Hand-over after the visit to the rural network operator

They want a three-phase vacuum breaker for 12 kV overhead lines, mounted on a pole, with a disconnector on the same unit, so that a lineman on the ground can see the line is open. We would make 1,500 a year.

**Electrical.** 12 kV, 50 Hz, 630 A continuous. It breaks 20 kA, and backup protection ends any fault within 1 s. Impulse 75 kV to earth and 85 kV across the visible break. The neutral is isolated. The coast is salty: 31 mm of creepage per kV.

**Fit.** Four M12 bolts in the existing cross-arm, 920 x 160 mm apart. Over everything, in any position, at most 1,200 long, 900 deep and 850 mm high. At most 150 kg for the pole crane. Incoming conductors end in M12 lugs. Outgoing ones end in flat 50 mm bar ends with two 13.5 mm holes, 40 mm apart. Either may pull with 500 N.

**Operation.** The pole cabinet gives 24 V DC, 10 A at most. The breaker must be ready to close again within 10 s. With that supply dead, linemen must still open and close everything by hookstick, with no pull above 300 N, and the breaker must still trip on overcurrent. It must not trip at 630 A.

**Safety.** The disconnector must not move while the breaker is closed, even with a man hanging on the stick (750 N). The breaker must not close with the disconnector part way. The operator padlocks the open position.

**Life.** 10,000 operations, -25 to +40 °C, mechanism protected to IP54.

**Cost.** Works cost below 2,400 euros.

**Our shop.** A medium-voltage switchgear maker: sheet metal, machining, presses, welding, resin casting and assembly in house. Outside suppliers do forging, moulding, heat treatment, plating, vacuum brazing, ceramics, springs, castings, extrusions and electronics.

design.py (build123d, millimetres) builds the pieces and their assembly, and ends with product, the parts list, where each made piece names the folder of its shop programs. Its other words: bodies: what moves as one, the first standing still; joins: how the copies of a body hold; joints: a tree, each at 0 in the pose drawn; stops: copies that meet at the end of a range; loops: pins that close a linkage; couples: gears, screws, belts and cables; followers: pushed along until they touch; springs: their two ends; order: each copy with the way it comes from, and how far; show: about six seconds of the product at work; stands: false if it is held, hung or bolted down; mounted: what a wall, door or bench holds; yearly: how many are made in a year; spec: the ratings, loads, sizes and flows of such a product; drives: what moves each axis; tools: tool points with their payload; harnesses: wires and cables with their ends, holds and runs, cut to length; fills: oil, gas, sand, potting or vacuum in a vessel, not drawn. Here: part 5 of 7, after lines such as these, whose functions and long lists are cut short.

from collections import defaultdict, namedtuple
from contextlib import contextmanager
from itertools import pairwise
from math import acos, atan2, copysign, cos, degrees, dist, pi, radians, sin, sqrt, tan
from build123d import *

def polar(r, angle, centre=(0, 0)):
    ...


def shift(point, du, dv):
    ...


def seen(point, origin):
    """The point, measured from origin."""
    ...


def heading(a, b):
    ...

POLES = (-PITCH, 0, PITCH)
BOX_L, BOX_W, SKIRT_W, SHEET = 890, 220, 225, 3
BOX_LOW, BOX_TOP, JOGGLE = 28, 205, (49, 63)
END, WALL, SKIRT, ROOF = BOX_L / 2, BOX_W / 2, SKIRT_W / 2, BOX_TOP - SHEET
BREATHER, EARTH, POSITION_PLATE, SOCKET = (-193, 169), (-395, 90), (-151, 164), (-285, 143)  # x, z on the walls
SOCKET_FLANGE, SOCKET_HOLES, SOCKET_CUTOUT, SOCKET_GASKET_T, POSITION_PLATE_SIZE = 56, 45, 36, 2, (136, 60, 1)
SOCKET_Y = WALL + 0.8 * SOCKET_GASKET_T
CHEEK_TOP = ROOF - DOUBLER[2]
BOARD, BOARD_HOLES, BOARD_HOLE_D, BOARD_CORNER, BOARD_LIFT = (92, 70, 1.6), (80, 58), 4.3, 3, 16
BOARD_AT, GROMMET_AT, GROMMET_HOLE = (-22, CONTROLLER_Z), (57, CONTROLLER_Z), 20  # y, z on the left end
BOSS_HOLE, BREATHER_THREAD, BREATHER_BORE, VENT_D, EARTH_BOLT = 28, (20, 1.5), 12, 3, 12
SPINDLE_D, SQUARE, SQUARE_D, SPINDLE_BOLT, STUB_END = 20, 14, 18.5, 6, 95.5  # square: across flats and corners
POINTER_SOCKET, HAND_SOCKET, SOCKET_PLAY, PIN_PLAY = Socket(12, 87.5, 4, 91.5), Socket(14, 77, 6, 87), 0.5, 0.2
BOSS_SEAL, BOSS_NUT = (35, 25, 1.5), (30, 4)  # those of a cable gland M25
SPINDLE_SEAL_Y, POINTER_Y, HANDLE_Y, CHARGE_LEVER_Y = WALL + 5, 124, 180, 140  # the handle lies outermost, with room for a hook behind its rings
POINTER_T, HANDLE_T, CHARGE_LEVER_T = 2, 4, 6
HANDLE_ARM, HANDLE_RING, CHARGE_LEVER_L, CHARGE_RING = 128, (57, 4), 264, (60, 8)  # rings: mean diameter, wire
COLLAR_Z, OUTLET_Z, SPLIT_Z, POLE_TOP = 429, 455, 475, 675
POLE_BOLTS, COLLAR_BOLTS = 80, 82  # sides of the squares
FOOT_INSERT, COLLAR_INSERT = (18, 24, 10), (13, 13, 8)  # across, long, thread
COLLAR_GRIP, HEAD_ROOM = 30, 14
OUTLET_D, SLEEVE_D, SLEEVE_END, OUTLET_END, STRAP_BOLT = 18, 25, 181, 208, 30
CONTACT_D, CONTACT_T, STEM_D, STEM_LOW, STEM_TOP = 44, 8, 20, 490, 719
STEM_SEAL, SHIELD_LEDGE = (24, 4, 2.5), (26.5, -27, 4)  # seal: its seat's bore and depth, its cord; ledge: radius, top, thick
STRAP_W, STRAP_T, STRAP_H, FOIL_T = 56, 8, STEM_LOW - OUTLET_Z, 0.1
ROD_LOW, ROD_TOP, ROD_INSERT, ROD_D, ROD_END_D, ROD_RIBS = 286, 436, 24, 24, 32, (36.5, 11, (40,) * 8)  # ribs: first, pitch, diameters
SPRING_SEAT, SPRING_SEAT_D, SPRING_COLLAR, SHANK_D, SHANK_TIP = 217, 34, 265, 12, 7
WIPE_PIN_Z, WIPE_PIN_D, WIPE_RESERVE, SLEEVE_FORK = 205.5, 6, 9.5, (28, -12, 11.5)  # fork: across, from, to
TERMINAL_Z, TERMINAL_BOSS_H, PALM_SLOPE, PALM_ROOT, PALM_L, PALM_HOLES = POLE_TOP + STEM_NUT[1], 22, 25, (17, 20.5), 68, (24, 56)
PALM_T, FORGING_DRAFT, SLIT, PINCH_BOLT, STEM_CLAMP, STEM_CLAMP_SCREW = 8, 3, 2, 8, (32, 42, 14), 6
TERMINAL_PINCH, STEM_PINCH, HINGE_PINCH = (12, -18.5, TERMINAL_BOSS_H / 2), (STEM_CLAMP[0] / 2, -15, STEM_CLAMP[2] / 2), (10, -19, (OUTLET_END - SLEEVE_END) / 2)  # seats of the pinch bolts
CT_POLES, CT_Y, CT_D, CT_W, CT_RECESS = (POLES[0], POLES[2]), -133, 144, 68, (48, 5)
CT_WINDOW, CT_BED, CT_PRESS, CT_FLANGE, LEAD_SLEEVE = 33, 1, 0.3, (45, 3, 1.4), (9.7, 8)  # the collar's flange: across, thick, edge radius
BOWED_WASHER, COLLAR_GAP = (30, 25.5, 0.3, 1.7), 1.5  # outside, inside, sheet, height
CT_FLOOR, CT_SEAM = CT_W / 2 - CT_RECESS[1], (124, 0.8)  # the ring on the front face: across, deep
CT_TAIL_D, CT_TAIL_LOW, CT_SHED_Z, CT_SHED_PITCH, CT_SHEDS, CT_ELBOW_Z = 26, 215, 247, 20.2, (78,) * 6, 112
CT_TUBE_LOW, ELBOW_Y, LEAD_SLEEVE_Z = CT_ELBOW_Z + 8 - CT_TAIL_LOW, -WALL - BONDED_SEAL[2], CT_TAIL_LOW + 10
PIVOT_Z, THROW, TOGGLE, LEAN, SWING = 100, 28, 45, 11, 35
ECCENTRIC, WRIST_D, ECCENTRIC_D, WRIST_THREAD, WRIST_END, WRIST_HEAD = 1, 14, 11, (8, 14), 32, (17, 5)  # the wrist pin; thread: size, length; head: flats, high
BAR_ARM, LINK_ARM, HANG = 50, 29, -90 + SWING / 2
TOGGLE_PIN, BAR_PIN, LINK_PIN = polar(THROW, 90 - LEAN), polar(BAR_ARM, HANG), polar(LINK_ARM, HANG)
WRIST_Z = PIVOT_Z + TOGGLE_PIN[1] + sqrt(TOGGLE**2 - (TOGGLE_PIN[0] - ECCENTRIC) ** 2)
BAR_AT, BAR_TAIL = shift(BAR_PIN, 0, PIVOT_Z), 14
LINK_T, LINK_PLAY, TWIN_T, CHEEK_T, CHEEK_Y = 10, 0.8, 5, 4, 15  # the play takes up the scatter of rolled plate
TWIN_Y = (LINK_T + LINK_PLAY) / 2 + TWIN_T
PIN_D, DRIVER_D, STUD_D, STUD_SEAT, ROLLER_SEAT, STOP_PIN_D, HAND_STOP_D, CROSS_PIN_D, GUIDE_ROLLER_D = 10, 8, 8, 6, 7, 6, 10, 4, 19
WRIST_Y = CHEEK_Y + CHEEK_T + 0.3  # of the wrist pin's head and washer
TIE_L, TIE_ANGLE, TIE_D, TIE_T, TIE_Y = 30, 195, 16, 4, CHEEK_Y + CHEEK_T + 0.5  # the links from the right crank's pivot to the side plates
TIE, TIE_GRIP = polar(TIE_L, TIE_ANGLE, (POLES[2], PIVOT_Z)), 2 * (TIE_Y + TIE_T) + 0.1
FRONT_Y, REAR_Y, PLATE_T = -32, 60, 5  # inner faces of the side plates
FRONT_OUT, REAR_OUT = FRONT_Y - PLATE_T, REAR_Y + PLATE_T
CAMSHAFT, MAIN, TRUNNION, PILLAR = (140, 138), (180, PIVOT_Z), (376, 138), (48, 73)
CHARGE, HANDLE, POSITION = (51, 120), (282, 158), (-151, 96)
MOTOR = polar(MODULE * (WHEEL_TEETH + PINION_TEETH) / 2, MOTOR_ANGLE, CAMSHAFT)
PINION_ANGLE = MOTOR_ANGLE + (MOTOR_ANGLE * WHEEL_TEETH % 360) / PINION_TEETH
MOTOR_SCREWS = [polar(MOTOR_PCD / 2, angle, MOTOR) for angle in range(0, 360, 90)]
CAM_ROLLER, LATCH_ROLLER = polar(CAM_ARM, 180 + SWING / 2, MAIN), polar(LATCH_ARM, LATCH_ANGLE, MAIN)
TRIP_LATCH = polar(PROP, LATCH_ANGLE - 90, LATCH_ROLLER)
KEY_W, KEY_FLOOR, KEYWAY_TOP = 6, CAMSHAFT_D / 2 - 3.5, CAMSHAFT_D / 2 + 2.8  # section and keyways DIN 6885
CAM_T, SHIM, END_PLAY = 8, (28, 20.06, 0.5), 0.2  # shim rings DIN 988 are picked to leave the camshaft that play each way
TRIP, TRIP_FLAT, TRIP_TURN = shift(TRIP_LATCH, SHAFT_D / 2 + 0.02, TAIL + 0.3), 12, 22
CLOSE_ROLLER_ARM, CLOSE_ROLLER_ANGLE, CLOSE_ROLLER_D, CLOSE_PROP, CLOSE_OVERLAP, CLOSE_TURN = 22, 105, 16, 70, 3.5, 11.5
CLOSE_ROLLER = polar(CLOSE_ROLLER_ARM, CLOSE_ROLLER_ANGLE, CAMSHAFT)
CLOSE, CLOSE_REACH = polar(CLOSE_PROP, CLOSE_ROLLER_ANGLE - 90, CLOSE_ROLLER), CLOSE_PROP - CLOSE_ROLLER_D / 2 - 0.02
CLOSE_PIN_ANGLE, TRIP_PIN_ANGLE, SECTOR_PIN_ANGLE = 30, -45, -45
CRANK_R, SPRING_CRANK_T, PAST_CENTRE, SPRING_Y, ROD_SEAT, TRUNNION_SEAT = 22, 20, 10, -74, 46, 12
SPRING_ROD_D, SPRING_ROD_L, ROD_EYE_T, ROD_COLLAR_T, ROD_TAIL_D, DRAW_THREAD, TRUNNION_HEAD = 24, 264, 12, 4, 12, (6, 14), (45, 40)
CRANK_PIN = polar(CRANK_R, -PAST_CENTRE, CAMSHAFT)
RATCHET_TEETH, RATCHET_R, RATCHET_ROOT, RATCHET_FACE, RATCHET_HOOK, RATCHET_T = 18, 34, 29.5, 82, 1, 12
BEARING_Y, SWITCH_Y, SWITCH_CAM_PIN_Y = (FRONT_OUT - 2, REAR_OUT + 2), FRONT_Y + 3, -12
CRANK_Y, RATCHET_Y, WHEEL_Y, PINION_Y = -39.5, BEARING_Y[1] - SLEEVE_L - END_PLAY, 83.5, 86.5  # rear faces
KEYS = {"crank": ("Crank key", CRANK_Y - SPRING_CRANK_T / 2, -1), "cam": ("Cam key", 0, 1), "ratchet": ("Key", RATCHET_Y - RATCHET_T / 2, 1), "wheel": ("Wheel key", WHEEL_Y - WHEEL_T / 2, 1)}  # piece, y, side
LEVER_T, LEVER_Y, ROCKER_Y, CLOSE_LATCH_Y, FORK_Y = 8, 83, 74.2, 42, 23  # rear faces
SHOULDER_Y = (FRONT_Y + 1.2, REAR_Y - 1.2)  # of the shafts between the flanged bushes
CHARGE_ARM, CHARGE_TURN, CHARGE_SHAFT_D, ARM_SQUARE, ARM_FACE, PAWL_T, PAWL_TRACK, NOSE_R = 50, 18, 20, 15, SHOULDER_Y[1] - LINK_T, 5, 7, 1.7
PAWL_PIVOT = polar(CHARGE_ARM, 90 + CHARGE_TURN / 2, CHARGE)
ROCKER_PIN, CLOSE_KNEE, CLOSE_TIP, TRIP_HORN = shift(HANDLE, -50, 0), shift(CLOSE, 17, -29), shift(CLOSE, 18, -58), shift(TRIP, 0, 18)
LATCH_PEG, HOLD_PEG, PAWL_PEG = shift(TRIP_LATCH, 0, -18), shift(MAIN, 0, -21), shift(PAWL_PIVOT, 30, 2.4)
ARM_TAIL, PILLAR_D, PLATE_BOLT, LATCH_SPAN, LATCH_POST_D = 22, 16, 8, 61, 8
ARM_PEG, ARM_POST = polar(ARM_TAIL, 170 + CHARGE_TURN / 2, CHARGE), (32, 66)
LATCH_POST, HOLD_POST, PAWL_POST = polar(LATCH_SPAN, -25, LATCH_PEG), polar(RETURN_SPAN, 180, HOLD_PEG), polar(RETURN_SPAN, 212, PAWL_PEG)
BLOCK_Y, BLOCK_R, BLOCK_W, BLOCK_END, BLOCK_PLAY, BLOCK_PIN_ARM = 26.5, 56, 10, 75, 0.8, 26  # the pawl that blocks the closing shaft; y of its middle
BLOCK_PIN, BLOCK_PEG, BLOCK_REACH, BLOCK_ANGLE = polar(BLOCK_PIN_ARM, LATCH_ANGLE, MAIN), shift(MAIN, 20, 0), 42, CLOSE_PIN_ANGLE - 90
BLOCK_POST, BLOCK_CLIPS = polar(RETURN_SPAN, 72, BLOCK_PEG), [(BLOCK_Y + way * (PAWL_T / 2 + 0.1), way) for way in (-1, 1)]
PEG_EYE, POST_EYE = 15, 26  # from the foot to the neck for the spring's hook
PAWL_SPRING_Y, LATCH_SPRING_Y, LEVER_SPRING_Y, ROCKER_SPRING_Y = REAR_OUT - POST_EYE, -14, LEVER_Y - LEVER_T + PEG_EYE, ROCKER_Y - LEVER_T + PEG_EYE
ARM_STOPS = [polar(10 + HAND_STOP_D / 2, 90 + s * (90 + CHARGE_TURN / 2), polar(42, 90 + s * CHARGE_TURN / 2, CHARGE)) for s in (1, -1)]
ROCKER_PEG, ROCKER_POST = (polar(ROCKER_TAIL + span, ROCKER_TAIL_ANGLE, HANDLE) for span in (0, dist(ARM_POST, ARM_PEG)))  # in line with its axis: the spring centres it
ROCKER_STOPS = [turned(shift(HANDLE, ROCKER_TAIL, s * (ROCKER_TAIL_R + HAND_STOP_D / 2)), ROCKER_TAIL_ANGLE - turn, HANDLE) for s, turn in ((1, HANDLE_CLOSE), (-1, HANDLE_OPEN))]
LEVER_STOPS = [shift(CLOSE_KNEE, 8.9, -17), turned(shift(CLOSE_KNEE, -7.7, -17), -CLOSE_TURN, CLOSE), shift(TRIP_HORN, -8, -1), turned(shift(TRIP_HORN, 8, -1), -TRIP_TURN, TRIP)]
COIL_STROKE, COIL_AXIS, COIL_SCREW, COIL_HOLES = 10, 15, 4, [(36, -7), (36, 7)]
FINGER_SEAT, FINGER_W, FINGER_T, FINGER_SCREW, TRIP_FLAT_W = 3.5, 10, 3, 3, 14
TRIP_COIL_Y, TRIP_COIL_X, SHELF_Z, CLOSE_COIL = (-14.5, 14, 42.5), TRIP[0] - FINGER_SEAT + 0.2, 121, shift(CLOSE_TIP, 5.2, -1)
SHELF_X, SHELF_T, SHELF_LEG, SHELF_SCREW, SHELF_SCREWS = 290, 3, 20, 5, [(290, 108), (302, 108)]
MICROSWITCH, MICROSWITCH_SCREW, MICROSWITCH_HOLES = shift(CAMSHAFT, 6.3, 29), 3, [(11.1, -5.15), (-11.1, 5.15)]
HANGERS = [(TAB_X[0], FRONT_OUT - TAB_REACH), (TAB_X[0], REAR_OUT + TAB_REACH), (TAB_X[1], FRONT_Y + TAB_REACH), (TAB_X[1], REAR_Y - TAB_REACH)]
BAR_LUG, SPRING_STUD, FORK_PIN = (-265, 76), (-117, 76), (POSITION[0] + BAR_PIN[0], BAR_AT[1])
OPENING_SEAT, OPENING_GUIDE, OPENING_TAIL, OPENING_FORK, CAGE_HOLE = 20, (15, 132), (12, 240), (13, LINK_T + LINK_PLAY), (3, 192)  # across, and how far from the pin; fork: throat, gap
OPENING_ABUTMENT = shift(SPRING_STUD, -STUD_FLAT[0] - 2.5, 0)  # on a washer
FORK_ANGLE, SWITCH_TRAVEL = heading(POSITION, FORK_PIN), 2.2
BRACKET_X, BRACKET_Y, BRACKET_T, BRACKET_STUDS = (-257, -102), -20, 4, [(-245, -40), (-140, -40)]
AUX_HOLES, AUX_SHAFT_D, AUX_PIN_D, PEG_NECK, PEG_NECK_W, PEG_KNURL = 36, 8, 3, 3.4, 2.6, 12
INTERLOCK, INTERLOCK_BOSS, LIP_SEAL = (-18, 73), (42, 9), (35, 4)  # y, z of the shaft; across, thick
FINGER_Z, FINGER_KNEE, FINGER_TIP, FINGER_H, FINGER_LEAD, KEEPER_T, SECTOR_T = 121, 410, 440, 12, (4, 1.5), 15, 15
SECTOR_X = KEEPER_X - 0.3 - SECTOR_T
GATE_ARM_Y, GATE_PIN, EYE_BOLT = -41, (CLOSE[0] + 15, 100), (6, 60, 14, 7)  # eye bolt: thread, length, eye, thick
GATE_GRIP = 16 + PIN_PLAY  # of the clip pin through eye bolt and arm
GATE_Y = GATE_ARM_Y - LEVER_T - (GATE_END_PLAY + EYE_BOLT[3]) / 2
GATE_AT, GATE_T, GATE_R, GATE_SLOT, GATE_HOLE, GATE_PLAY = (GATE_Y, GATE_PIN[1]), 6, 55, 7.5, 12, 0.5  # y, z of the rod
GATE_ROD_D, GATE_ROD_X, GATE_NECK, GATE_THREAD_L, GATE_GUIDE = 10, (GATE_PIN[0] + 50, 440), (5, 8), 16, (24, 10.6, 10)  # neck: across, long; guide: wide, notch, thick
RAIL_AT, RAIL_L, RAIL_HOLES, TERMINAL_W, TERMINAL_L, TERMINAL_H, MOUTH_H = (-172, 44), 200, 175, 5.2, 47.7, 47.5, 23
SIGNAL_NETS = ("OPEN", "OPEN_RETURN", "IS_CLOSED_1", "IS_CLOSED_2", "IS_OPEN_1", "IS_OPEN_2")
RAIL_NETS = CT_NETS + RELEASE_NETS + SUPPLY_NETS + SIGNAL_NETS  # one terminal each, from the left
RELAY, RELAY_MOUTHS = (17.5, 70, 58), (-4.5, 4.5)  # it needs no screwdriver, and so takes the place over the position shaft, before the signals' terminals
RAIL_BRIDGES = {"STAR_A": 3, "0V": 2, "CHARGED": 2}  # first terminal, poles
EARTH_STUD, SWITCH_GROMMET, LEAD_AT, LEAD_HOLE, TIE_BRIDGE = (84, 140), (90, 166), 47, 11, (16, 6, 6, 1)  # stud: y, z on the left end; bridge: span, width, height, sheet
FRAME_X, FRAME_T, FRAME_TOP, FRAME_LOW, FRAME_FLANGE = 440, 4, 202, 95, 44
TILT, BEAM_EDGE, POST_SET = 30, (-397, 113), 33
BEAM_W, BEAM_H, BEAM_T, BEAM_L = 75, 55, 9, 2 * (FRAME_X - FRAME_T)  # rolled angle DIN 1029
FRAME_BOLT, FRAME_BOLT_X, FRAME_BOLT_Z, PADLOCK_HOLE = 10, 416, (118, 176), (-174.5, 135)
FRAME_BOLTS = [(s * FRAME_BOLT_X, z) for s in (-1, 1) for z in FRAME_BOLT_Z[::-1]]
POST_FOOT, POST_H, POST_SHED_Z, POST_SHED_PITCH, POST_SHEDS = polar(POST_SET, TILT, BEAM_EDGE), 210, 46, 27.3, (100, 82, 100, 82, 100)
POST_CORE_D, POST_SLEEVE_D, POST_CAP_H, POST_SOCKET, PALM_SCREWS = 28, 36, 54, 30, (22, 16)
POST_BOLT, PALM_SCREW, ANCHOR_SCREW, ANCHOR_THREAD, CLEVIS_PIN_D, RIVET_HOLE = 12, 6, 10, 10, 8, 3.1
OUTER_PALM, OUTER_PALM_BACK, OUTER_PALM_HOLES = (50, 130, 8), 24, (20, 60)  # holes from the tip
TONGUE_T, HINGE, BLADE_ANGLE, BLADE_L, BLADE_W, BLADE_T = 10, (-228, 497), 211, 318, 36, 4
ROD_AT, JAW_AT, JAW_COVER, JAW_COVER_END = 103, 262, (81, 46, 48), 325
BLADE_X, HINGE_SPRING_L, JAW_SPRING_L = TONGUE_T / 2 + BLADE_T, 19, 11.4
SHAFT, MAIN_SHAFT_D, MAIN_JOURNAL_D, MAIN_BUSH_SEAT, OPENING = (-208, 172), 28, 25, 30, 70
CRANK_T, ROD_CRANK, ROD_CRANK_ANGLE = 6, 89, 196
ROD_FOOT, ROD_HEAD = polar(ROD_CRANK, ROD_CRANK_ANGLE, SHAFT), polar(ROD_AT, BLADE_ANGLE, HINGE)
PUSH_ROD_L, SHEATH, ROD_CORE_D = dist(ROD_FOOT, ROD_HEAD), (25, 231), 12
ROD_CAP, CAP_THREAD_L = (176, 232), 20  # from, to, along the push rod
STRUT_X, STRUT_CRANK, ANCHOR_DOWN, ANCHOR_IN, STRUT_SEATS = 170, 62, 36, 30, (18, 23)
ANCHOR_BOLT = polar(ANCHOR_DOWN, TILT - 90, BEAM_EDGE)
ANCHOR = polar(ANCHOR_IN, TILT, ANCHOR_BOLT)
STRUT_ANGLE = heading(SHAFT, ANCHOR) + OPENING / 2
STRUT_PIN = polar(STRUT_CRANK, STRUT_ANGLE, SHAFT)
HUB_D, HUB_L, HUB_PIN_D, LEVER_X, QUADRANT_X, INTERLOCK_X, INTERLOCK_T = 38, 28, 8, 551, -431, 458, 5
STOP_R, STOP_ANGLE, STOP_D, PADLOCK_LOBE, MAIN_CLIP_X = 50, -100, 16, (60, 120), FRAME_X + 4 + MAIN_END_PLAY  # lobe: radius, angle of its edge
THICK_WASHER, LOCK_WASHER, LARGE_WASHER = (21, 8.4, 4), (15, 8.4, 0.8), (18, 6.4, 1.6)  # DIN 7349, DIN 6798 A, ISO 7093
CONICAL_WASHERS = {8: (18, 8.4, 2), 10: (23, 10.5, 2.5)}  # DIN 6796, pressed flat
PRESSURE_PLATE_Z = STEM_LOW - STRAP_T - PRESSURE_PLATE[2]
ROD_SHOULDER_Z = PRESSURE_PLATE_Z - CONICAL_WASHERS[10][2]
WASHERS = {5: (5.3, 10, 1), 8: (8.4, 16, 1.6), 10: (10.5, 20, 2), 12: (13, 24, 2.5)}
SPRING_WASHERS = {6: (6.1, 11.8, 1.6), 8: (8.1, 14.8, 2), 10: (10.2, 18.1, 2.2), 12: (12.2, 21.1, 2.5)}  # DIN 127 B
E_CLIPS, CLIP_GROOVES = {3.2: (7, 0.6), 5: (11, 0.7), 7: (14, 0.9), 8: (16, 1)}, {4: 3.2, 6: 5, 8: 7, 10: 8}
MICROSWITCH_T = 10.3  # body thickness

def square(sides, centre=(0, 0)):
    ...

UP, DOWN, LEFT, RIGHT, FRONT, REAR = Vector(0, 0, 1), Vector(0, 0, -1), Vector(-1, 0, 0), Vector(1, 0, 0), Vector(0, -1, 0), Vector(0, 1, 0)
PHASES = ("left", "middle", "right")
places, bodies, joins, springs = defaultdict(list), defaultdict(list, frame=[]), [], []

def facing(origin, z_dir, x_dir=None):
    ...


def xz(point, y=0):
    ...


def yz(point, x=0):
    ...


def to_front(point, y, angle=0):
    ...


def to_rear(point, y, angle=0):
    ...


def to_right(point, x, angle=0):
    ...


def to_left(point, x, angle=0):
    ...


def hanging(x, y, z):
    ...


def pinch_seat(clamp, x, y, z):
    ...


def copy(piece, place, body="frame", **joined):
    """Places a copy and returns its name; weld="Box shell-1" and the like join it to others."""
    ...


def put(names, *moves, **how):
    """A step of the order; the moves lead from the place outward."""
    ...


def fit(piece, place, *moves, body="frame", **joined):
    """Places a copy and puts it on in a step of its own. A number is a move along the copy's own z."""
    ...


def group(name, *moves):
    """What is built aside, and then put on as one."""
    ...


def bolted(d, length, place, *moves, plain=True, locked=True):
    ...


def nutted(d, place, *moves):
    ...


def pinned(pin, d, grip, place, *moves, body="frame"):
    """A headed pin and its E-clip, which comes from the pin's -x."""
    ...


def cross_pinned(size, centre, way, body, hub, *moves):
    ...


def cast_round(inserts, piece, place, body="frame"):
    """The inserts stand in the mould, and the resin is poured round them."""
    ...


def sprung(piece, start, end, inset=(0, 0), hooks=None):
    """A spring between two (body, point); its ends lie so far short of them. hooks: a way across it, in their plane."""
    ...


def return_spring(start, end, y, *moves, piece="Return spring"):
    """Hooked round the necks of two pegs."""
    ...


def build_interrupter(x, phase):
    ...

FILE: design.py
def build_pole(x, phase):
    moving, sleeve = f"{phase} contact", f"{phase} sleeve"
    with group(f"{phase} pole", UP * 80):
        inserts = [copy("Foot insert", Pos(*p, BOX_TOP)) for p in square((POLE_BOLTS, POLE_BOLTS), (x, 0))]
        inserts += [copy("Screw sleeve", Pos(*p, COLLAR_Z)) for p in square((COLLAR_BOLTS, COLLAR_BOLTS), (x, 0))]
        cast_round([copy("Outlet rod", to_front((x, OUTLET_Z), 0)), *inserts], "Lower housing", Pos(x, 0, BOX_TOP))
        strap = fit("Flexible strap", Pos(x, 0, OUTLET_Z), 40)
        springs.append({"copy": strap, "from": ["frame", (x, -STRAP_BOLT, OUTLET_Z)], "to": [moving, (x, -10, STEM_LOW)]})  # its foils only bend along
        fit("Conical washer M8", Pos(x, -STRAP_BOLT, OUTLET_Z + STRAP_T), 25)
        bolted(PINCH_BOLT, 25, Pos(x, -STRAP_BOLT, OUTLET_Z + STRAP_T + CONICAL_WASHERS[PINCH_BOLT][2]), plain=False, locked=False)
        fit("O-ring 94x2", Pos(x, 0, SPLIT_Z - 0.75), 40)
        cushion = build_interrupter(x, phase)
        fit("Thick washer M10", Pos(x, 0, PRESSURE_PLATE_Z), RIGHT * 90, body=moving)
        fit("Conical washer M10", Pos(x, 0, ROD_SHOULDER_Z), RIGHT * 90, body=moving)
        with group(f"{phase} drive rod", DOWN * 320):  # tightened against a spanner on the stem clamp, which still stands free
            cast_round([copy("Rod stud", Pos(x, 0, ROD_TOP), moving), copy("Rod nut", Pos(x, 0, ROD_LOW), moving)], "Drive rod", Pos(x, 0, ROD_LOW), moving)
        with group(f"{phase} contact spring", DOWN * 110):  # set to a length gauge, and locked against the same spanner
            shank = fit("Rod shank", Pos(x, 0, ROD_LOW), body=moving)
            fit("Spring plate", Pos(x, 0, SPRING_COLLAR), 40, body=moving)
            put(sprung("Contact spring", (sleeve, Vector(x, 0, SPRING_SEAT)), (moving, Vector(x, 0, SPRING_COLLAR))), DOWN * 90)
            fit("Spring sleeve", Pos(x, 0, WRIST_Z), -70, body=sleeve)
            fit("Wipe pin", to_right((0, WIPE_PIN_Z), x - 12), 40, body=moving, press=shank)
        with group(f"{phase} head", UP * 250):
            head = cast_round([copy("Collar insert", Pos(*p, SPLIT_Z)) for p in square((COLLAR_BOLTS, COLLAR_BOLTS), (x, 0))], "Upper housing", Pos(x, 0, SPLIT_Z))
            joins.append([head, cushion, "press"])
        for p in square((COLLAR_BOLTS, COLLAR_BOLTS)):
            fit("Screw M8x40", hanging(*shift(p, x, 0), SPLIT_Z - COLLAR_GRIP), 57, Vector(*p))
        fit("O-ring 20x2.5", Pos(x, 0, POLE_TOP - STEM_SEAL[1] + STEM_SEAL[2] / 2), 60)  # greased, over a thin sleeve that covers the thread
        fit("Stem nut", Pos(x, 0, POLE_TOP) * Rot(Z=90), 60)
        fit("O-ring 136x3", Pos(x, 0, BOX_TOP + 1.15), -60)
        terminal = Pos(x, 0, TERMINAL_Z)
        fit("Top terminal", terminal, 50, clamp=f"Fixed stem-{PHASES.index(phase) + 1}")
        bolted(PINCH_BOLT, 25, pinch_seat(terminal, *TERMINAL_PINCH), plain=False)


def twin_plates(plate, pivot, hub, body):
    fit(plate, to_front(pivot, TWIN_Y), -20, body=body, weld=hub)
    fit(plate, to_front(pivot, TWIN_T - TWIN_Y), 20, body=body, weld=hub)


def link_pin(point, body, *moves, clip=90, pin="Link pin"):
    return pinned(pin, 10, 2 * TWIN_Y + 0.1, to_front(point, -TWIN_Y, clip), *moves, body=body)


def build_crank(x, phase):
    pivot, wrist, crank, sleeve = (x, PIVOT_Z), (x, WRIST_Z), f"{phase} crank", f"{phase} sleeve"
    knee = shift(TOGGLE_PIN, *pivot)
    with group(f"{phase} crank", DOWN * 200):
        hub = fit("Crank hub", to_rear(pivot, 0), body=crank)
        twin_plates("Crank plate", pivot, hub, crank)
        for place in (to_front(pivot, -2.5), to_rear(pivot, 2.5)):
            fit("Crank bush", place, 20, body=crank, press=hub)
        fit("Toggle link", to_front(knee, LINK_T / 2, heading(knee, shift(wrist, ECCENTRIC, 0))), UP * 30, body=f"{phase} toggle")
        link_pin(knee, crank, clip=-90)
        for turn in (0, 180):
            fit("Crank cheek", Pos(X=x) * Rot(Z=turn) * to_front((0, PIVOT_Z), -CHEEK_Y), 20)
        if x != POLES[2]:  # the right crank waits on a slave pin for the mechanism's tie links
            pinned("Cheek pin", PIN_D, 2 * (CHEEK_Y + CHEEK_T) + 0.1, to_front(pivot, -CHEEK_Y - CHEEK_T, 90))
    for p in square((POLE_BOLTS, POLE_BOLTS), (x, 0)):
        bolted(FOOT_INSERT[2], 35, hanging(*p, CHEEK_TOP - CHEEK_T), 180)
    for place in (to_front(wrist, -TWIN_Y - 0.1), to_rear(wrist, TWIN_Y + 0.1)):
        fit("Guide roller", place, 15, DOWN * 180, body=sleeve)  # it spins on the wrist pin, and is listed with it
    fit("Wrist pin", to_rear(wrist, 0), -55, DOWN * 180, body=sleeve)
    for piece, y in (("Wrist sleeve", TWIN_Y), ("Washer M8", WRIST_Y), ("Lock nut M8", WRIST_Y + WASHERS[8][2])):
        fit(piece, to_rear(wrist, y), 25, DOWN * 180, body=sleeve)


def needle_bearing(place, plate):
    """The cage runs at about half the camshaft's speed, and is listed with it"""
    sleeve = fit("Bearing sleeve", place, 20, press=plate)  # bored to size before the cup goes in
    put([copy("Needle cup", place, press=sleeve), copy("Needle cage", place, "camshaft")], place.z_axis.direction * 20)


def needle_roller(piece, bush, place, body, move):
    """The roller spins freely on its pin, and is listed with the body that carries it"""
    with group(piece.lower(), move):
        roller = fit(piece, place, body=body)
        fit(f"Needle bush {bush}", place, 20, body=body, press=roller)


def solenoid(kind, place, body, move, screw, through):
    put([copy(f"{kind} coil", place), copy(f"{kind} plunger", place, body)], move)
    for p in COIL_HOLES:
        fit(screw, place * Pos(*p, -through) * Rot(X=180), 40)


def key(hub):
    piece, y, side = KEYS[hub]
    fit(piece, facing(xz(shift(CAMSHAFT, side * KEY_FLOOR, 0), y), RIGHT * side, REAR), 12, body="camshaft")


def build_camshaft():
    with group("camshaft", FRONT * 160):
        fit("Camshaft", to_rear(CAMSHAFT, 0), body="camshaft")
        key("cam")
        fit("Closing cam", to_front(CAMSHAFT, CAM_T / 2), 70, body="camshaft")
        fit("Switch cam", to_front(CAMSHAFT, -CAM_T / 2), 65, body="camshaft")
        cross_pinned("4x24", xz(CAMSHAFT, SWITCH_CAM_PIN_Y), LEFT, "camshaft", "Switch cam-1")
        fit("Shim ring", to_rear(CAMSHAFT, CAM_T / 2), 100, body="camshaft")
        fit("Cam spacer", to_rear(CAMSHAFT, CAM_T / 2 + SHIM[2]), 100, body="camshaft")
        key("ratchet")
        wheel = fit("Ratchet wheel", to_front(CAMSHAFT, RATCHET_Y), -60, body="camshaft")
        needle_roller("Closing roller", STUD_D, to_front(CLOSE_ROLLER, RATCHET_Y - RATCHET_T - 0.1), "camshaft", UP * 30)
        fit("Roller stud", to_front(CLOSE_ROLLER, RATCHET_Y - RATCHET_T), 22, UP * 30, body="camshaft", press=wheel)

def build_levers():
    with group("main lever", FRONT * 120):
        fit("Main axle", to_rear(MAIN, 0), press="Rear plate-1")
        with group("lever weldment", FRONT * 70):
            hub = fit("Lever hub", to_rear(MAIN, 0), body="main lever")
            twin_plates("Lever plate", MAIN, hub, "main lever")
            fit("Lever bush", to_rear(MAIN, -10), 40, body="main lever", press=hub)
            fit("Blocking pin", to_rear(BLOCK_PIN, -TWIN_Y), -45, body="main lever", press=["Lever plate-1", "Lever plate-2"])
        for piece, point in (("Cam roller", CAM_ROLLER), ("Latch roller", LATCH_ROLLER)):
            needle_roller(piece, PIN_D, to_front(point, LINK_T / 2), "main lever", xz(polar(30, heading(MAIN, point))))
            link_pin(point, "main lever", clip=heading(point, MAIN), pin="Roller pin")
        fit("Main link", to_front(shift(LINK_PIN, *MAIN), LINK_T / 2), xz(polar(30, HANG)), body="main link")
        link_pin(shift(LINK_PIN, *MAIN), "main lever", clip=HANG + 180)
        fit("Circlip 18", to_front(MAIN, -CHEEK_Y), 30)
        fit("Circlip 18", to_rear(MAIN, CHEEK_Y), 60)
        fit("Circlip 18", to_front(MAIN, BLOCK_CLIPS[0][0]), -50)
        fit("Blocking pawl", to_front(MAIN, BLOCK_Y + PAWL_T / 2), -50, body="blocking pawl")
        fit("Spring peg", to_rear(BLOCK_PEG, PAWL_SPRING_Y - PEG_EYE), 10, body="blocking pawl", press="Blocking pawl-1")
        fit("Circlip 18", to_rear(MAIN, BLOCK_CLIPS[1][0]), 50)
        fit("Circlip 18", to_front(MAIN, RATCHET_Y - PAWL_T - 0.6), -30)
        fit("Holding pawl", to_front(MAIN, RATCHET_Y - 0.5), -30, body="holding pawl")
        fit("Spring peg", to_front(HOLD_PEG, PAWL_SPRING_Y + PEG_EYE), 10, body="holding pawl", press="Holding pawl-1")
        fit("Circlip 18", to_rear(MAIN, RATCHET_Y - 0.4), 20)
    with group("closing shaft", FRONT * 25, UP * 60):
        fit("Closing shaft", to_rear(CLOSE, 0), body="closing latch")
        fit("Blocking finger", to_front(CLOSE, BLOCK_Y + LEVER_T / 2), -70, body="closing latch")
        cross_pinned("4x24", xz(CLOSE, BLOCK_Y), xz(polar(1, CLOSE_PIN_ANGLE)), "closing latch", "Blocking finger-1")
        fit("Closing latch", to_front(CLOSE, CLOSE_LATCH_Y, CLOSE_ROLLER_ANGLE - 90), -60, body="closing latch")
        cross_pinned("4x24", xz(CLOSE, CLOSE_LATCH_Y - LEVER_T / 2), xz(polar(1, CLOSE_ROLLER_ANGLE)), "closing latch", "Closing latch-1")
    with group("trip latch", RIGHT * 30, FRONT * 60):
        latch = fit("Trip latch", to_front(TRIP_LATCH, LINK_T / 2), body="trip latch")
        fit("Latch bush", to_front(TRIP_LATCH, LINK_T / 2), 20, body="trip latch", press=latch)
        fit("Spring peg", to_front(LATCH_PEG, LATCH_SPRING_Y + PEG_EYE), 20, body="trip latch", press=latch)
    fit("Latch spacer", to_front(TRIP_LATCH, REAR_Y), DOWN * 80)
    fit("Latch axle", to_rear(TRIP_LATCH, 0), -110, press="Rear plate-1")
    with group("tie", FRONT * 8, UP * 5, FRONT * 100):
        axle = fit("Tie axle", to_rear(TIE, 0))
        for y, way in ((-TIE_Y, 1), (TIE_Y + TIE_T, -1)):
            fit("Tie link", to_front((POLES[2], PIVOT_Z), y, TIE_ANGLE), way * 60, weld=axle)
    with group("half shaft", FRONT * 130):
        fit("Half shaft", to_rear(TRIP, 0), body="half shaft")
        for y in TRIP_COIL_Y:
            seat = facing(xz(shift(TRIP, -FINGER_SEAT, 0), y), LEFT, FRONT)
            fit("Trip finger", seat, 10, body="half shaft")
            fit("Countersunk screw M3x10", seat * Pos(Z=FINGER_T), 15, body="half shaft")
    with group("charging shaft", FRONT * 140):
        fit("Charging shaft", to_rear(CHARGE, 0), body="charging lever")
        arm = fit("Charging arm", to_front(CHARGE, SHOULDER_Y[1], 90 + CHARGE_TURN / 2), -60, body="charging lever")
        fit("Spring peg", to_front(ARM_PEG, PAWL_SPRING_Y + PEG_EYE), 20, body="charging lever", press=arm)
        fit("Drive pawl", to_front(PAWL_PIVOT, ARM_FACE - 0.1), 20, body="drive pawl")
        fit("Pawl stud", to_front(PAWL_PIVOT, ARM_FACE), 20, body="charging lever", press=arm)
        fit("Spring peg", to_front(PAWL_PEG, PAWL_SPRING_Y + PEG_EYE), 20, body="drive pawl", press="Drive pawl-1")
    return_spring(("frame", ARM_POST), ("charging lever", ARM_PEG), PAWL_SPRING_Y, FRONT * 20, LEFT * 40, piece="Lever spring")
    return_spring(("frame", PAWL_POST), ("drive pawl", PAWL_PEG), PAWL_SPRING_Y, FRONT * 100)
    return_spring(("frame", HOLD_POST), ("holding pawl", HOLD_PEG), PAWL_SPRING_Y, FRONT * 6, DOWN * 40)
    return_spring(("frame", BLOCK_POST), ("blocking pawl", BLOCK_PEG), PAWL_SPRING_Y, xz(polar(10, heading(BLOCK_PEG, BLOCK_POST) - 90)), DOWN * 100)


def build_releases():
    """The levers, gears and springs outside the rear plate."""
    with group("rocker", REAR * 40):
        fit("Handle shaft", to_rear(HANDLE, 0), body="handle")
        rocker = fit("Rocker", to_front(HANDLE, ROCKER_Y), 30, body="handle")
        fit("Rocker pin", to_rear(ROCKER_PIN, ROCKER_Y - LEVER_T), 30, body="handle", press=rocker)
        fit("Spring peg", to_rear(ROCKER_PEG, ROCKER_SPRING_Y - PEG_EYE), 30, body="handle", press=rocker)
    fit("E-clip 8", to_front(HANDLE, SHOULDER_Y[1], -90), UP * 50, body="handle")
    for piece, pivot, peg, angle, body in (("Closing lever", CLOSE, CLOSE_KNEE, CLOSE_PIN_ANGLE, "closing latch"), ("Trip lever", TRIP, TRIP_HORN, TRIP_PIN_ANGLE, "half shaft")):
        lever = fit(piece, to_front(pivot, LEVER_Y), -30, body=body)
        cross_pinned("4x20", xz(pivot, LEVER_Y - LEVER_T / 2), xz(polar(1, angle)), body, lever)
        fit("Spring peg", to_rear(peg, LEVER_SPRING_Y - PEG_EYE), 20, body=body, press=lever)
    return_spring(("closing latch", CLOSE_KNEE), ("half shaft", TRIP_HORN), LEVER_SPRING_Y, REAR * 20, piece="Release spring")
    return_spring(("frame", ROCKER_POST), ("handle", ROCKER_PEG), ROCKER_SPRING_Y, REAR * 25, piece="Lever spring")
    key("wheel")
    fit("Gear wheel", to_front(CAMSHAFT, WHEEL_Y), -40, body="camshaft")
    fit("Circlip 20", to_rear(CAMSHAFT, WHEEL_Y), 30, body="camshaft")
    pinion = fit("Pinion", to_front(MOTOR, PINION_Y, PINION_ANGLE), -30, body="pinion")
    cross_pinned("4x20", xz(MOTOR, PINION_Y - 4), xz(polar(1, PINION_ANGLE)), "pinion", pinion)


def build_closing_spring():
    key("crank")
    with group("spring crank", FRONT * 30):
        crank = fit("Spring crank", to_front(CAMSHAFT, CRANK_Y, 180), body="camshaft")
        fit("Crank pin", to_front(CRANK_PIN, CRANK_Y), 20, body="camshaft", weld=crank)
    fit("Circlip 20", to_front(CAMSHAFT, CRANK_Y - SPRING_CRANK_T, -90), 50, body="camshaft")
    way = heading(CRANK_PIN, TRUNNION)
    with group("closing spring", FRONT * 170):
        spring_rod = fit("Spring rod", facing(xz(CRANK_PIN, SPRING_Y), xz(polar(1, way)), xz(polar(1, way + 90))), body="spring rod")
        fit("Eye bush", to_front(CRANK_PIN, SPRING_Y + ROD_EYE_T / 2), 20, body="spring rod", press=spring_rod)
        put(sprung("Closing spring", ("trunnion", xz(TRUNNION, SPRING_Y)), ("spring rod", xz(CRANK_PIN, SPRING_Y)), (TRUNNION_SEAT, ROD_SEAT)), xz(polar(240, way)))
        fit("Trunnion", to_rear(TRUNNION, 0, way + 180), xz(polar(100, way)), body="trunnion")
    fit("Circlip 12", to_front(CRANK_PIN, SPRING_Y - ROD_EYE_T / 2 - 0.1), 20, body="camshaft")
    fit("Circlip 18", to_rear(TRUNNION, REAR_OUT + 0.2), 20, body="trunnion")


def build_mechanism():
    with group("mechanism", DOWN * 200):
        rear = fit("Rear plate", to_front(CAMSHAFT, REAR_OUT))
        needle_bearing(to_front(CAMSHAFT, BEARING_Y[1]), rear)
        for place in (to_front(CLOSE, REAR_Y), to_front(TRIP, REAR_Y), to_rear(HANDLE, REAR_OUT)):
            fit("Flanged bush", place, 20, press=rear)
        fit("Charging bush", to_front(CHARGE, REAR_Y), 20, press=rear)
        for place in [to_front(p, REAR_OUT) for p in ARM_STOPS] + [to_rear(p, REAR_Y) for p in ROCKER_STOPS]:
            fit("Hand stop", place, 20, press=rear)
        for p in LEVER_STOPS:
            fit("Lever stop", to_rear(p, REAR_Y), 20, press=rear)
        for p in (HOLD_POST, PAWL_POST, ARM_POST, BLOCK_POST):
            fit("Spring post", to_front(p, REAR_OUT), 20, press=rear)
        fit("Spring post", to_rear(ROCKER_POST, ROCKER_SPRING_Y - POST_EYE), 20, press=rear)
        solenoid("Shunt", to_rear(CLOSE_COIL, REAR_OUT), "closing plunger", REAR * 30, "Countersunk screw M4x10", PLATE_T)
        fit("Pillar", to_rear(PILLAR, 0), -20)
        bolted(PLATE_BOLT, 20, to_rear(PILLAR, REAR_OUT))
        build_camshaft()
        build_levers()
        with group("front plate", FRONT * 60):
            front = fit("Front plate", to_front(CAMSHAFT, FRONT_Y))
            needle_bearing(to_rear(CAMSHAFT, BEARING_Y[0]), front)
            for p in (CHARGE, CLOSE, TRIP):
                fit("Flanged bush", to_rear(p, FRONT_Y), 20, press=front)
            fit("Latch post", to_rear(LATCH_POST, FRONT_OUT), 20, press=front)
            fit("Plate grommet", to_front(SWITCH_GROMMET, FRONT_OUT), 20)
            fit("Switch pad", to_front(MICROSWITCH, SWITCH_Y), -20)
            seat = to_front(MICROSWITCH, SWITCH_Y + MICROSWITCH_T, 180)
            put([copy("Microswitch", seat), copy("Microswitch plunger", seat, "switch plunger")], REAR * 20)
            for p in MICROSWITCH_HOLES:
                fit("Screw M3x18", to_rear(shift(MICROSWITCH, *p), SWITCH_Y + MICROSWITCH_T), 25)
        bolted(PLATE_BOLT, 20, to_front(PILLAR, FRONT_OUT))
        fit("Thick washer M8", to_front(MAIN, FRONT_OUT), 20)
        bolted(PLATE_BOLT, 20, to_front(MAIN, FRONT_OUT - THICK_WASHER[2]), plain=False)
        return_spring(("frame", LATCH_POST), ("trip latch", LATCH_PEG), LATCH_SPRING_Y, FRONT * 8, xz(polar(50, heading(LATCH_PEG, LATCH_POST) - 90)), piece="Latch spring")
        with group("trip coils", RIGHT * 30, UP * 110):
            fit("Coil shelf", Pos(SHELF_X, 0, SHELF_Z))
            for body, y in zip(TRIP_PLUNGERS, TRIP_COIL_Y):  # the opening coil is of the overcurrent type too: it draws less, as the motor may be running
                solenoid("Overcurrent", Pos(TRIP_COIL_X, y, SHELF_Z), body, UP * 40, "Screw M4x8", SHELF_T)
        for p in SHELF_SCREWS:
            for seat in (to_rear(p, REAR_OUT), to_front(p, FRONT_OUT)):
                fit("Screw M5x16", seat, 30)
                fit("Lock nut M5", seat * Pos(Z=-PLATE_T - SHELF_T) * Rot(X=180), 10, RIGHT * 130)
        put([copy("Motor case", to_rear(MOTOR, REAR_Y, 45)), copy("Motor shaft", to_rear(MOTOR, REAR_Y, PINION_ANGLE), "pinion")], FRONT * 140)
        for p in MOTOR_SCREWS:
            fit("Countersunk screw M5x12", to_rear(p, REAR_OUT), 30)
        arm = fit("Gate arm", to_front(CLOSE, GATE_ARM_Y), 50, body="closing latch")
        cross_pinned("4x20", xz(CLOSE, GATE_ARM_Y - LEVER_T / 2), xz(polar(1, CLOSE_PIN_ANGLE)), "closing latch", arm)
        build_releases()
        build_closing_spring()
    pinned("Tie pin", PIN_D, TIE_GRIP, to_front((POLES[2], PIVOT_Z), -TIE_Y - TIE_T, 90), DOWN * 100)  # it places the mechanism, before its nuts are tightened
    for (x, y), aside in zip(HANGERS, (-55, -55, 0, 0)):
        nutted(8, hanging(x, y, ROOF - PLATE_T), *([30, RIGHT * aside, 150] if aside else [180]))


RELAY_PLACE = hanging(POSITION[0], RAIL_AT[1], ROOF - 2)


def on_rail(k):
    """The place of a terminal, counted from the left; they lie on both sides of the relay."""
    steps = k + 0.5 - RAIL_NETS.index(SIGNAL_NETS[0])
    return RELAY_PLACE * Pos(X=steps * TERMINAL_W + copysign(RELAY[0] / 2, steps))


def build_linkage():
    with group("terminal rail", DOWN * 190):
        rail = fit("Terminal rail", hanging(*RAIL_AT, ROOF))
        first, *row, last = (on_rail(k) for k in range(-1, len(RAIL_NETS) + 1))
        fit("End clip", first, RIGHT * RAIL_L, clamp=rail)
        for net, place in zip(RAIL_NETS, row):
            if net == SIGNAL_NETS[0]:
                fit("Pulse relay", RELAY_PLACE, RIGHT * RAIL_L)
            fit("Rail terminal", place, RIGHT * RAIL_L)
        fit("End clip", last, RIGHT * RAIL_L, clamp=rail)
        for net, poles in RAIL_BRIDGES.items():
            k = RAIL_NETS.index(net)
            fit(f"Terminal bridge {poles}", row[k] * Pos(Z=TERMINAL_H), 20, clamp=[f"Rail terminal-{k + 1 + n}" for n in range(poles)])
    for piece, lift in (("Large washer M6", 1), ("Flange nut M4", 1 + LARGE_WASHER[2])):  # the washers clear the studs' flanges
        put([copy(piece, hanging(*shift(RAIL_AT, s * RAIL_HOLES / 2, 0), ROOF - lift)) for s in (-1, 1)], DOWN * 190)
    with group("auxiliary switch", DOWN * 190):
        bracket = fit("Switch bracket", to_front(POSITION, BRACKET_Y))
        fit("Spring stud", to_rear(SPRING_STUD, BRACKET_Y), 20, weld=bracket)
        seat = to_rear(POSITION, BRACKET_Y - BRACKET_T)
        put([copy("Auxiliary switch", seat), copy("Auxiliary rotor", seat, "position shaft")], FRONT * 30)
        for p in square((AUX_HOLES, AUX_HOLES), POSITION):
            fit("Screw M4x10", to_rear(p, BRACKET_Y), 20)
        fit("Position shaft", to_rear(POSITION, 0), 20, body="position shaft")
        cross_pinned("3x12", xz(POSITION, BRACKET_Y + 8), RIGHT, "position shaft", "Position shaft-1")
        fit("Position fork", to_front(POSITION, FORK_Y, FORK_ANGLE), -90, body="position shaft")
        cross_pinned("4x24", xz(POSITION, FORK_Y - LEVER_T / 2), xz(polar(1, FORK_ANGLE + 90)), "position shaft", "Position fork-1")
        with group("opening spring", LEFT * 106, DOWN * 50):
            fit("Opening rod", facing(xz(BAR_LUG), RIGHT, REAR), body="opening rod")
            put(sprung("Opening spring", ("opening rod", xz(BAR_LUG)), ("frame", xz(OPENING_ABUTMENT)), (OPENING_SEAT, 0)), RIGHT * 226)
            fit("Washer M12", facing(xz(OPENING_ABUTMENT), RIGHT), 106)
    for x, y in BRACKET_STUDS:
        nutted(8, hanging(x, y, ROOF - BRACKET_T), 30, RIGHT * 30, 150)
    bar = fit("Drive bar", to_front(BAR_AT, LINK_T / 2), LEFT * 14, DOWN * 130, body="drive bar")
    fit("Fork pin", to_rear(FORK_PIN, -LINK_T / 2), 30, DOWN * 60, body="drive bar", press=bar)
    for x, phase in zip(POLES, PHASES):
        link_pin(shift(BAR_AT, x, 0), f"{phase} crank", DOWN * 50)
    link_pin(shift(LINK_PIN, POLES[2], PIVOT_Z), "right crank", DOWN * 70, clip=180)
    pinned("Clevis pin", CLEVIS_PIN_D, 2 * BLADE_X + 0.2, to_rear(BAR_LUG, BLADE_X, 90), DOWN * 80, body="opening rod")


def build_interlock():
    with group("interlock sector", DOWN * 130):
        sector = fit("Interlock sector", to_right(INTERLOCK, SECTOR_X), body="interlock")
        fit("Interlock gate", to_right(INTERLOCK, SECTOR_X - GATE_T), -20, body="interlock", weld=sector)
    fit("Interlock shaft", to_right(INTERLOCK, SECTOR_X), 70, body="interlock")
    fit("Lip seal", to_right(INTERLOCK, END + INTERLOCK_BOSS[1] - LIP_SEAL[1]), 30, press="Interlock boss-1")
    cross_pinned("8x40", yz(INTERLOCK, SECTOR_X + SECTOR_T / 2), yz(polar(1, SECTOR_PIN_ANGLE)), "interlock", sector, 20, DOWN * 60)
    with group("gate rod", LEFT * 35.5, DOWN * 110):
        fit("Eye bolt", facing(xz(GATE_PIN, GATE_Y), LEFT, UP), body="gate rod")
        fit("Nut M6", to_left(GATE_AT, GATE_ROD_X[0], 90), -20, body="gate rod")
        fit("Gate rod", to_right(GATE_AT, 0), 20, body="gate rod")
    head = to_front(GATE_PIN, GATE_ARM_Y + 0.1 - GATE_GRIP, 90)
    fit("Clip pin 6x16", head, 22, DOWN * 110, body="gate rod")
    fit("E-clip 5", head * Pos(Z=-GATE_GRIP - E_CLIPS[5][1]), DOWN * 110, body="gate rod")


def fit_controls():
    controls = (
        ("Pointer spindle", "Pointer", POSITION, POINTER_Y, POINTER_T, FORK_ANGLE + 180, -1, "position shaft", ()),
        ("Pointer spindle", "Pointer", CAMSHAFT, POINTER_Y, POINTER_T, -90, 1, "camshaft", ()),
        ("Charging spindle", "Charging lever", CHARGE, CHARGE_LEVER_Y, CHARGE_LEVER_T, 0, -1, "charging lever", (("Charging ring", CHARGE_LEVER_L),)),
        ("Handle spindle", "Switch handle", HANDLE, HANDLE_Y, HANDLE_T, 0, 1, "handle", (("Handle ring", -HANDLE_ARM), ("Handle ring", HANDLE_ARM))),
    )
    for shaft, _, axis, _, _, angle, pin_side, body, rings in controls:
        socket = HAND_SOCKET if rings else POINTER_SOCKET
        past_ledge = (DOWN * (axis[1] - 68), FRONT * 9, DOWN * 70)
        with group(f"{body} boss", REAR * 20):
            fit("Spindle boss", to_rear(axis, WALL + BOSS_SEAL[2]))
            fit("Sealing washer M25", to_rear(axis, WALL), -15)
        fit("Gland nut M25", to_front(axis, WALL - SHEET), 6, *past_ledge)  # finger-tight until the spindle is in
        with group(f"{body} spindle", REAR * 50):
            fit(shaft, to_rear(axis, 0, angle % 90), body=body)
            fit("O-ring 16x2.5", to_rear(axis, SPINDLE_SEAL_Y), -50, body=body)
        way = xz(polar(pin_side, angle % 90))
        head = facing(xz(axis, socket.pin_y) + way * SPINDLE_D / 2, way, xz(polar(1, angle % 90 + 90)))
        fit(f"Clip pin {socket.pin}x{SPINDLE_D}", head, 26, REAR * (97 - socket.pin_y), *past_ledge, body=body)
        clip = CLIP_GROOVES[socket.pin]
        fit(f"E-clip {clip}", head * Pos(Z=-SPINDLE_D - PIN_PLAY - E_CLIPS[clip][1]), head.x_axis.direction * -10, REAR * (97 - socket.pin_y), *past_ledge, body=body)
    for _, lever, axis, y, t, angle, _, body, rings in controls:
        with group(f"{body} lever", REAR * (HANDLE_Y + 20 - y)):
            arm = fit(lever, to_rear(axis, y, angle), body=body)
            for ring, reach in rings:
                fit(ring, to_rear(shift(axis, reach, 0), y + t / 2), RIGHT * reach / 8, body=body, weld=arm)
        for piece, lift in (("Large washer M6", 0), ("Split washer M6", LARGE_WASHER[2]), ("Bolt M6x12", LARGE_WASHER[2] + SPRING_WASHERS[SPINDLE_BOLT][2])):
            fit(piece, to_rear(axis, y + t + lift), 20, body=body)
    fit("Socket gasket", to_rear(SOCKET, WALL), 40)
    fit("Control socket", to_rear(SOCKET, SOCKET_Y), 40)
    for p in square((SOCKET_HOLES, SOCKET_HOLES), SOCKET):
        fit("Flange nut M4", to_rear(p, SOCKET_Y + 4), 40)
    fit("Control plug", to_rear(SOCKET, SOCKET_Y), 30)
    bolted(EARTH_BOLT, 20, to_rear(EARTH, WALL + 16))
    for piece, lift in (("Lock washer M8", 2), ("Nut M8", 2 + LOCK_WASHER[2])):  # over the earth wire's lug
        fit(piece, to_right(EARTH_STUD, SHEET - END + lift), 25, DOWN * 140)
    for p in square(BOARD_HOLES, BOARD_AT):
        fit("Standoff", to_left(p, -END - 1), 20)
    fit("Controller board", to_left(BOARD_AT, -END - BOARD_LIFT), 20)
    for p in square(BOARD_HOLES, BOARD_AT):
        fit("Screw M4x8", to_left(p, -END - BOARD_LIFT - BOARD[2]), 20)


def build_transformer(x):
    centre = to_front((x, OUTLET_Z), CT_Y)
    with group(f"{PHASES[POLES.index(x)]} transformer", FRONT * 130):
        core = fit("CT core", centre)
        winding = copy("CT winding", centre, glue=core)
        put(winding, in_place="wound")
        sleeve = fit("Lead sleeve", Pos(x, CT_Y, LEAD_SLEEVE_Z), -30)
        tube_ = fit("CT tube", Pos(x, CT_Y, CT_TAIL_LOW), -30, glue=sleeve)  # so that no resin runs down the leads
        casting = copy("CT body", centre, overmould=[winding, sleeve, tube_])
        put(casting, in_place="poured")
        fit("CT bedding", centre, 75, press=casting)
        fit("CT elbow", to_front((x, CT_ELBOW_Z), ELBOW_Y), DOWN * 20)
        fit("Bonded seal", to_front((x, CT_ELBOW_Z), -WALL), -20)
    fit("Thin nut M20", to_rear((x, CT_ELBOW_Z), SHEET - WALL), 14, DOWN * 110)
    fit("CT collar", centre * Pos(Z=CT_FLOOR + CT_BED), 60)
    fit("Bowed spring washer", to_front((x, OUTLET_Z), COLLAR_GAP - SLEEVE_END), 40)


def clevis_pin(point, x, body, clip):
    pinned("Clevis pin", 8, 2 * BLADE_X + 0.2, to_right(point, x + BLADE_X, clip), body=body)

def build_frame():
    normal = yz(polar(1, TILT + 90))
    with group("disconnector frame", FRONT * 60):
        shaft = fit("Main shaft", to_right(SHAFT, 0), body="main shaft")
        for x in sorted(POLES + (-STRUT_X, STRUT_X), key=abs):
            piece, angle = ("Rod crank", ROD_CRANK_ANGLE) if x in POLES else ("Strut crank", STRUT_ANGLE)
            fit(piece, to_right(SHAFT, x - CRANK_T / 2, angle), (600 if x > 0 else -600) - x, body="main shaft", weld=shaft)
        fit("Stop quadrant", to_right(SHAFT, QUADRANT_X, STOP_ANGLE), -30, body="main shaft", weld=shaft)
        arms = [fit("Left frame arm", to_right(SHAFT, -FRAME_X), -100), fit("Right frame arm", to_right(SHAFT, FRAME_X), 170)]
        fit("Frame beam", to_right(BEAM_EDGE, 0, TILT), normal * 80, weld=arms)
        fit("Stop pin", to_right(polar(STOP_R, STOP_ANGLE, SHAFT), -FRAME_X), -25, weld=arms[0])
        fit("Shaft bush", to_left(SHAFT, -FRAME_X), 60, press=arms[0])
        fit("Shaft bush", to_right(SHAFT, FRAME_X), 130, press=arms[1])
        fit("Circlip 25", to_left(SHAFT, -MAIN_CLIP_X), 20, body="main shaft")
        fit("Circlip 25", to_right(SHAFT, MAIN_CLIP_X), 120, body="main shaft")
        way = yz(polar(1, heading(ANCHOR, STRUT_PIN)))
        for side, x in (("left", -STRUT_X), ("right", STRUT_X)):
            outward = yz(polar(1, TILT + 180))
            fit("Strut anchor", facing(yz(ANCHOR, x), outward, RIGHT), normal * -50)
            bolted(ANCHOR_SCREW, 20, facing(yz(ANCHOR_BOLT, x), outward, RIGHT), plain=False)
            with group(f"{side} strut", yz(polar(70, TILT - 100))):
                fit("Strut tube", facing(yz(ANCHOR, x), way, RIGHT), body=f"{side} strut tube")
                put(sprung("Strut spring", (f"{side} strut tube", yz(ANCHOR, x)), (f"{side} strut rod", yz(STRUT_PIN, x)), STRUT_SEATS), way * 70)
                fit("Strut rod", facing(yz(STRUT_PIN, x), -way, RIGHT), -70, body=f"{side} strut rod")
            clevis_pin(ANCHOR, x, "frame", TILT + 90)
            clevis_pin(STRUT_PIN, x, f"{side} strut rod", 90)
    for p in FRAME_BOLTS:
        bolted(FRAME_BOLT, 20, to_front(p, -WALL - FRAME_T), DOWN * 120)


def build_blade(x, phase, colour):
    blade, push_rod = f"{phase} blade", f"{phase} push rod"
    foot = Pos(x, *POST_FOOT) * Rot(X=TILT)
    with group(f"{phase} post", foot.z_axis.direction * 30):
        core = fit("Post core", foot * Pos(Z=POST_CAP_H - POST_SOCKET))
        caps = [fit("Post foot", foot, -30, crimp=core), fit("Post head", foot * Pos(Z=POST_H) * Rot(X=180), -30, crimp=core)]
        put(copy("Post sheath", foot, overmould=[core, *caps]), in_place="poured")
        with group(f"{phase} palm", foot.z_axis.direction * 20):
            palm = fit("Outer palm", foot * Pos(Z=POST_H))
            fit("Contact tongue", foot * Pos(Z=POST_H + OUTER_PALM[2]), 20, solder=palm)  # silver braze, by torch
        for p in square(PALM_SCREWS):
            fit("Screw M6x16", foot * Pos(*p, POST_H + OUTER_PALM[2]), 60)
    bolted(POST_BOLT, 25, foot * Pos(Z=-BEAM_T) * Rot(X=180), 50, plain=False)
    clamp = to_front((x, OUTLET_Z), -SLEEVE_END)
    fit("Hinge clamp", clamp, 40, clamp=f"Outlet rod-{PHASES.index(phase) + 1}")
    bolted(PINCH_BOLT, 25, pinch_seat(clamp, *HINGE_PINCH), plain=False)
    lower = facing(yz(ROD_FOOT, x), yz(seen(ROD_HEAD, ROD_FOOT)), RIGHT)
    with group(f"{phase} push rod", lower.z_axis.direction * 40):
        core = fit("Rod core", lower * Pos(Z=SHEATH[0]), body=push_rod)
        ends = [fit("Rod fork", lower, -30, body=push_rod, crimp=core), fit("Rod cap", lower, 30, body=push_rod, crimp=core)]
        put(copy("Rod sheath", lower, push_rod, overmould=[core, *ends]), in_place="poured")
        with group(f"{phase} rod eye", lower.z_axis.direction * 20):
            fit("Rod eye", lower * Pos(Z=PUSH_ROD_L), body=push_rod)
            fit("Nut M10", lower * Pos(Z=ROD_CAP[1]), -30, body=push_rod)
    clevis_pin(ROD_FOOT, x, push_rod, 90)
    jaw, washer = polar(JAW_AT, BLADE_ANGLE, HINGE), WASHERS[8][2]
    fit("Blade", to_left(HINGE, x - TONGUE_T / 2, BLADE_ANGLE), 30, body=blade)
    fit("Blade spacer", to_right(jaw, x - TONGUE_T / 2), 30, body=blade)
    fit("Blade", to_right(HINGE, x + TONGUE_T / 2, BLADE_ANGLE), 30, body=blade)
    clevis_pin(ROD_HEAD, x, blade, BLADE_ANGLE)
    for spring, point, length, bolt in (("Hinge spring", HINGE, HINGE_SPRING_L, 65), ("Jaw spring", jaw, JAW_SPRING_L, 50)):
        seat = to_left(point, x - BLADE_X, BLADE_ANGLE)
        fit(spring, seat, 20, body=blade)
        fit("Washer M8", seat * Pos(Z=length), 20, body=blade)
        through = fit(f"Bolt M8x{bolt}", seat * Pos(Z=length + washer) * Rot(Z=90), bolt + 5, body=blade)
        fit("Washer M8", to_right(point, x + BLADE_X), 35, body=blade)
        fit("Lock nut M8", to_right(point, x + BLADE_X + washer, BLADE_ANGLE), 35, body=blade)
    fit(f"{colour} jaw cover", to_right(jaw, x, BLADE_ANGLE), yz(polar(50, BLADE_ANGLE - 90)), body=blade, snap=through)
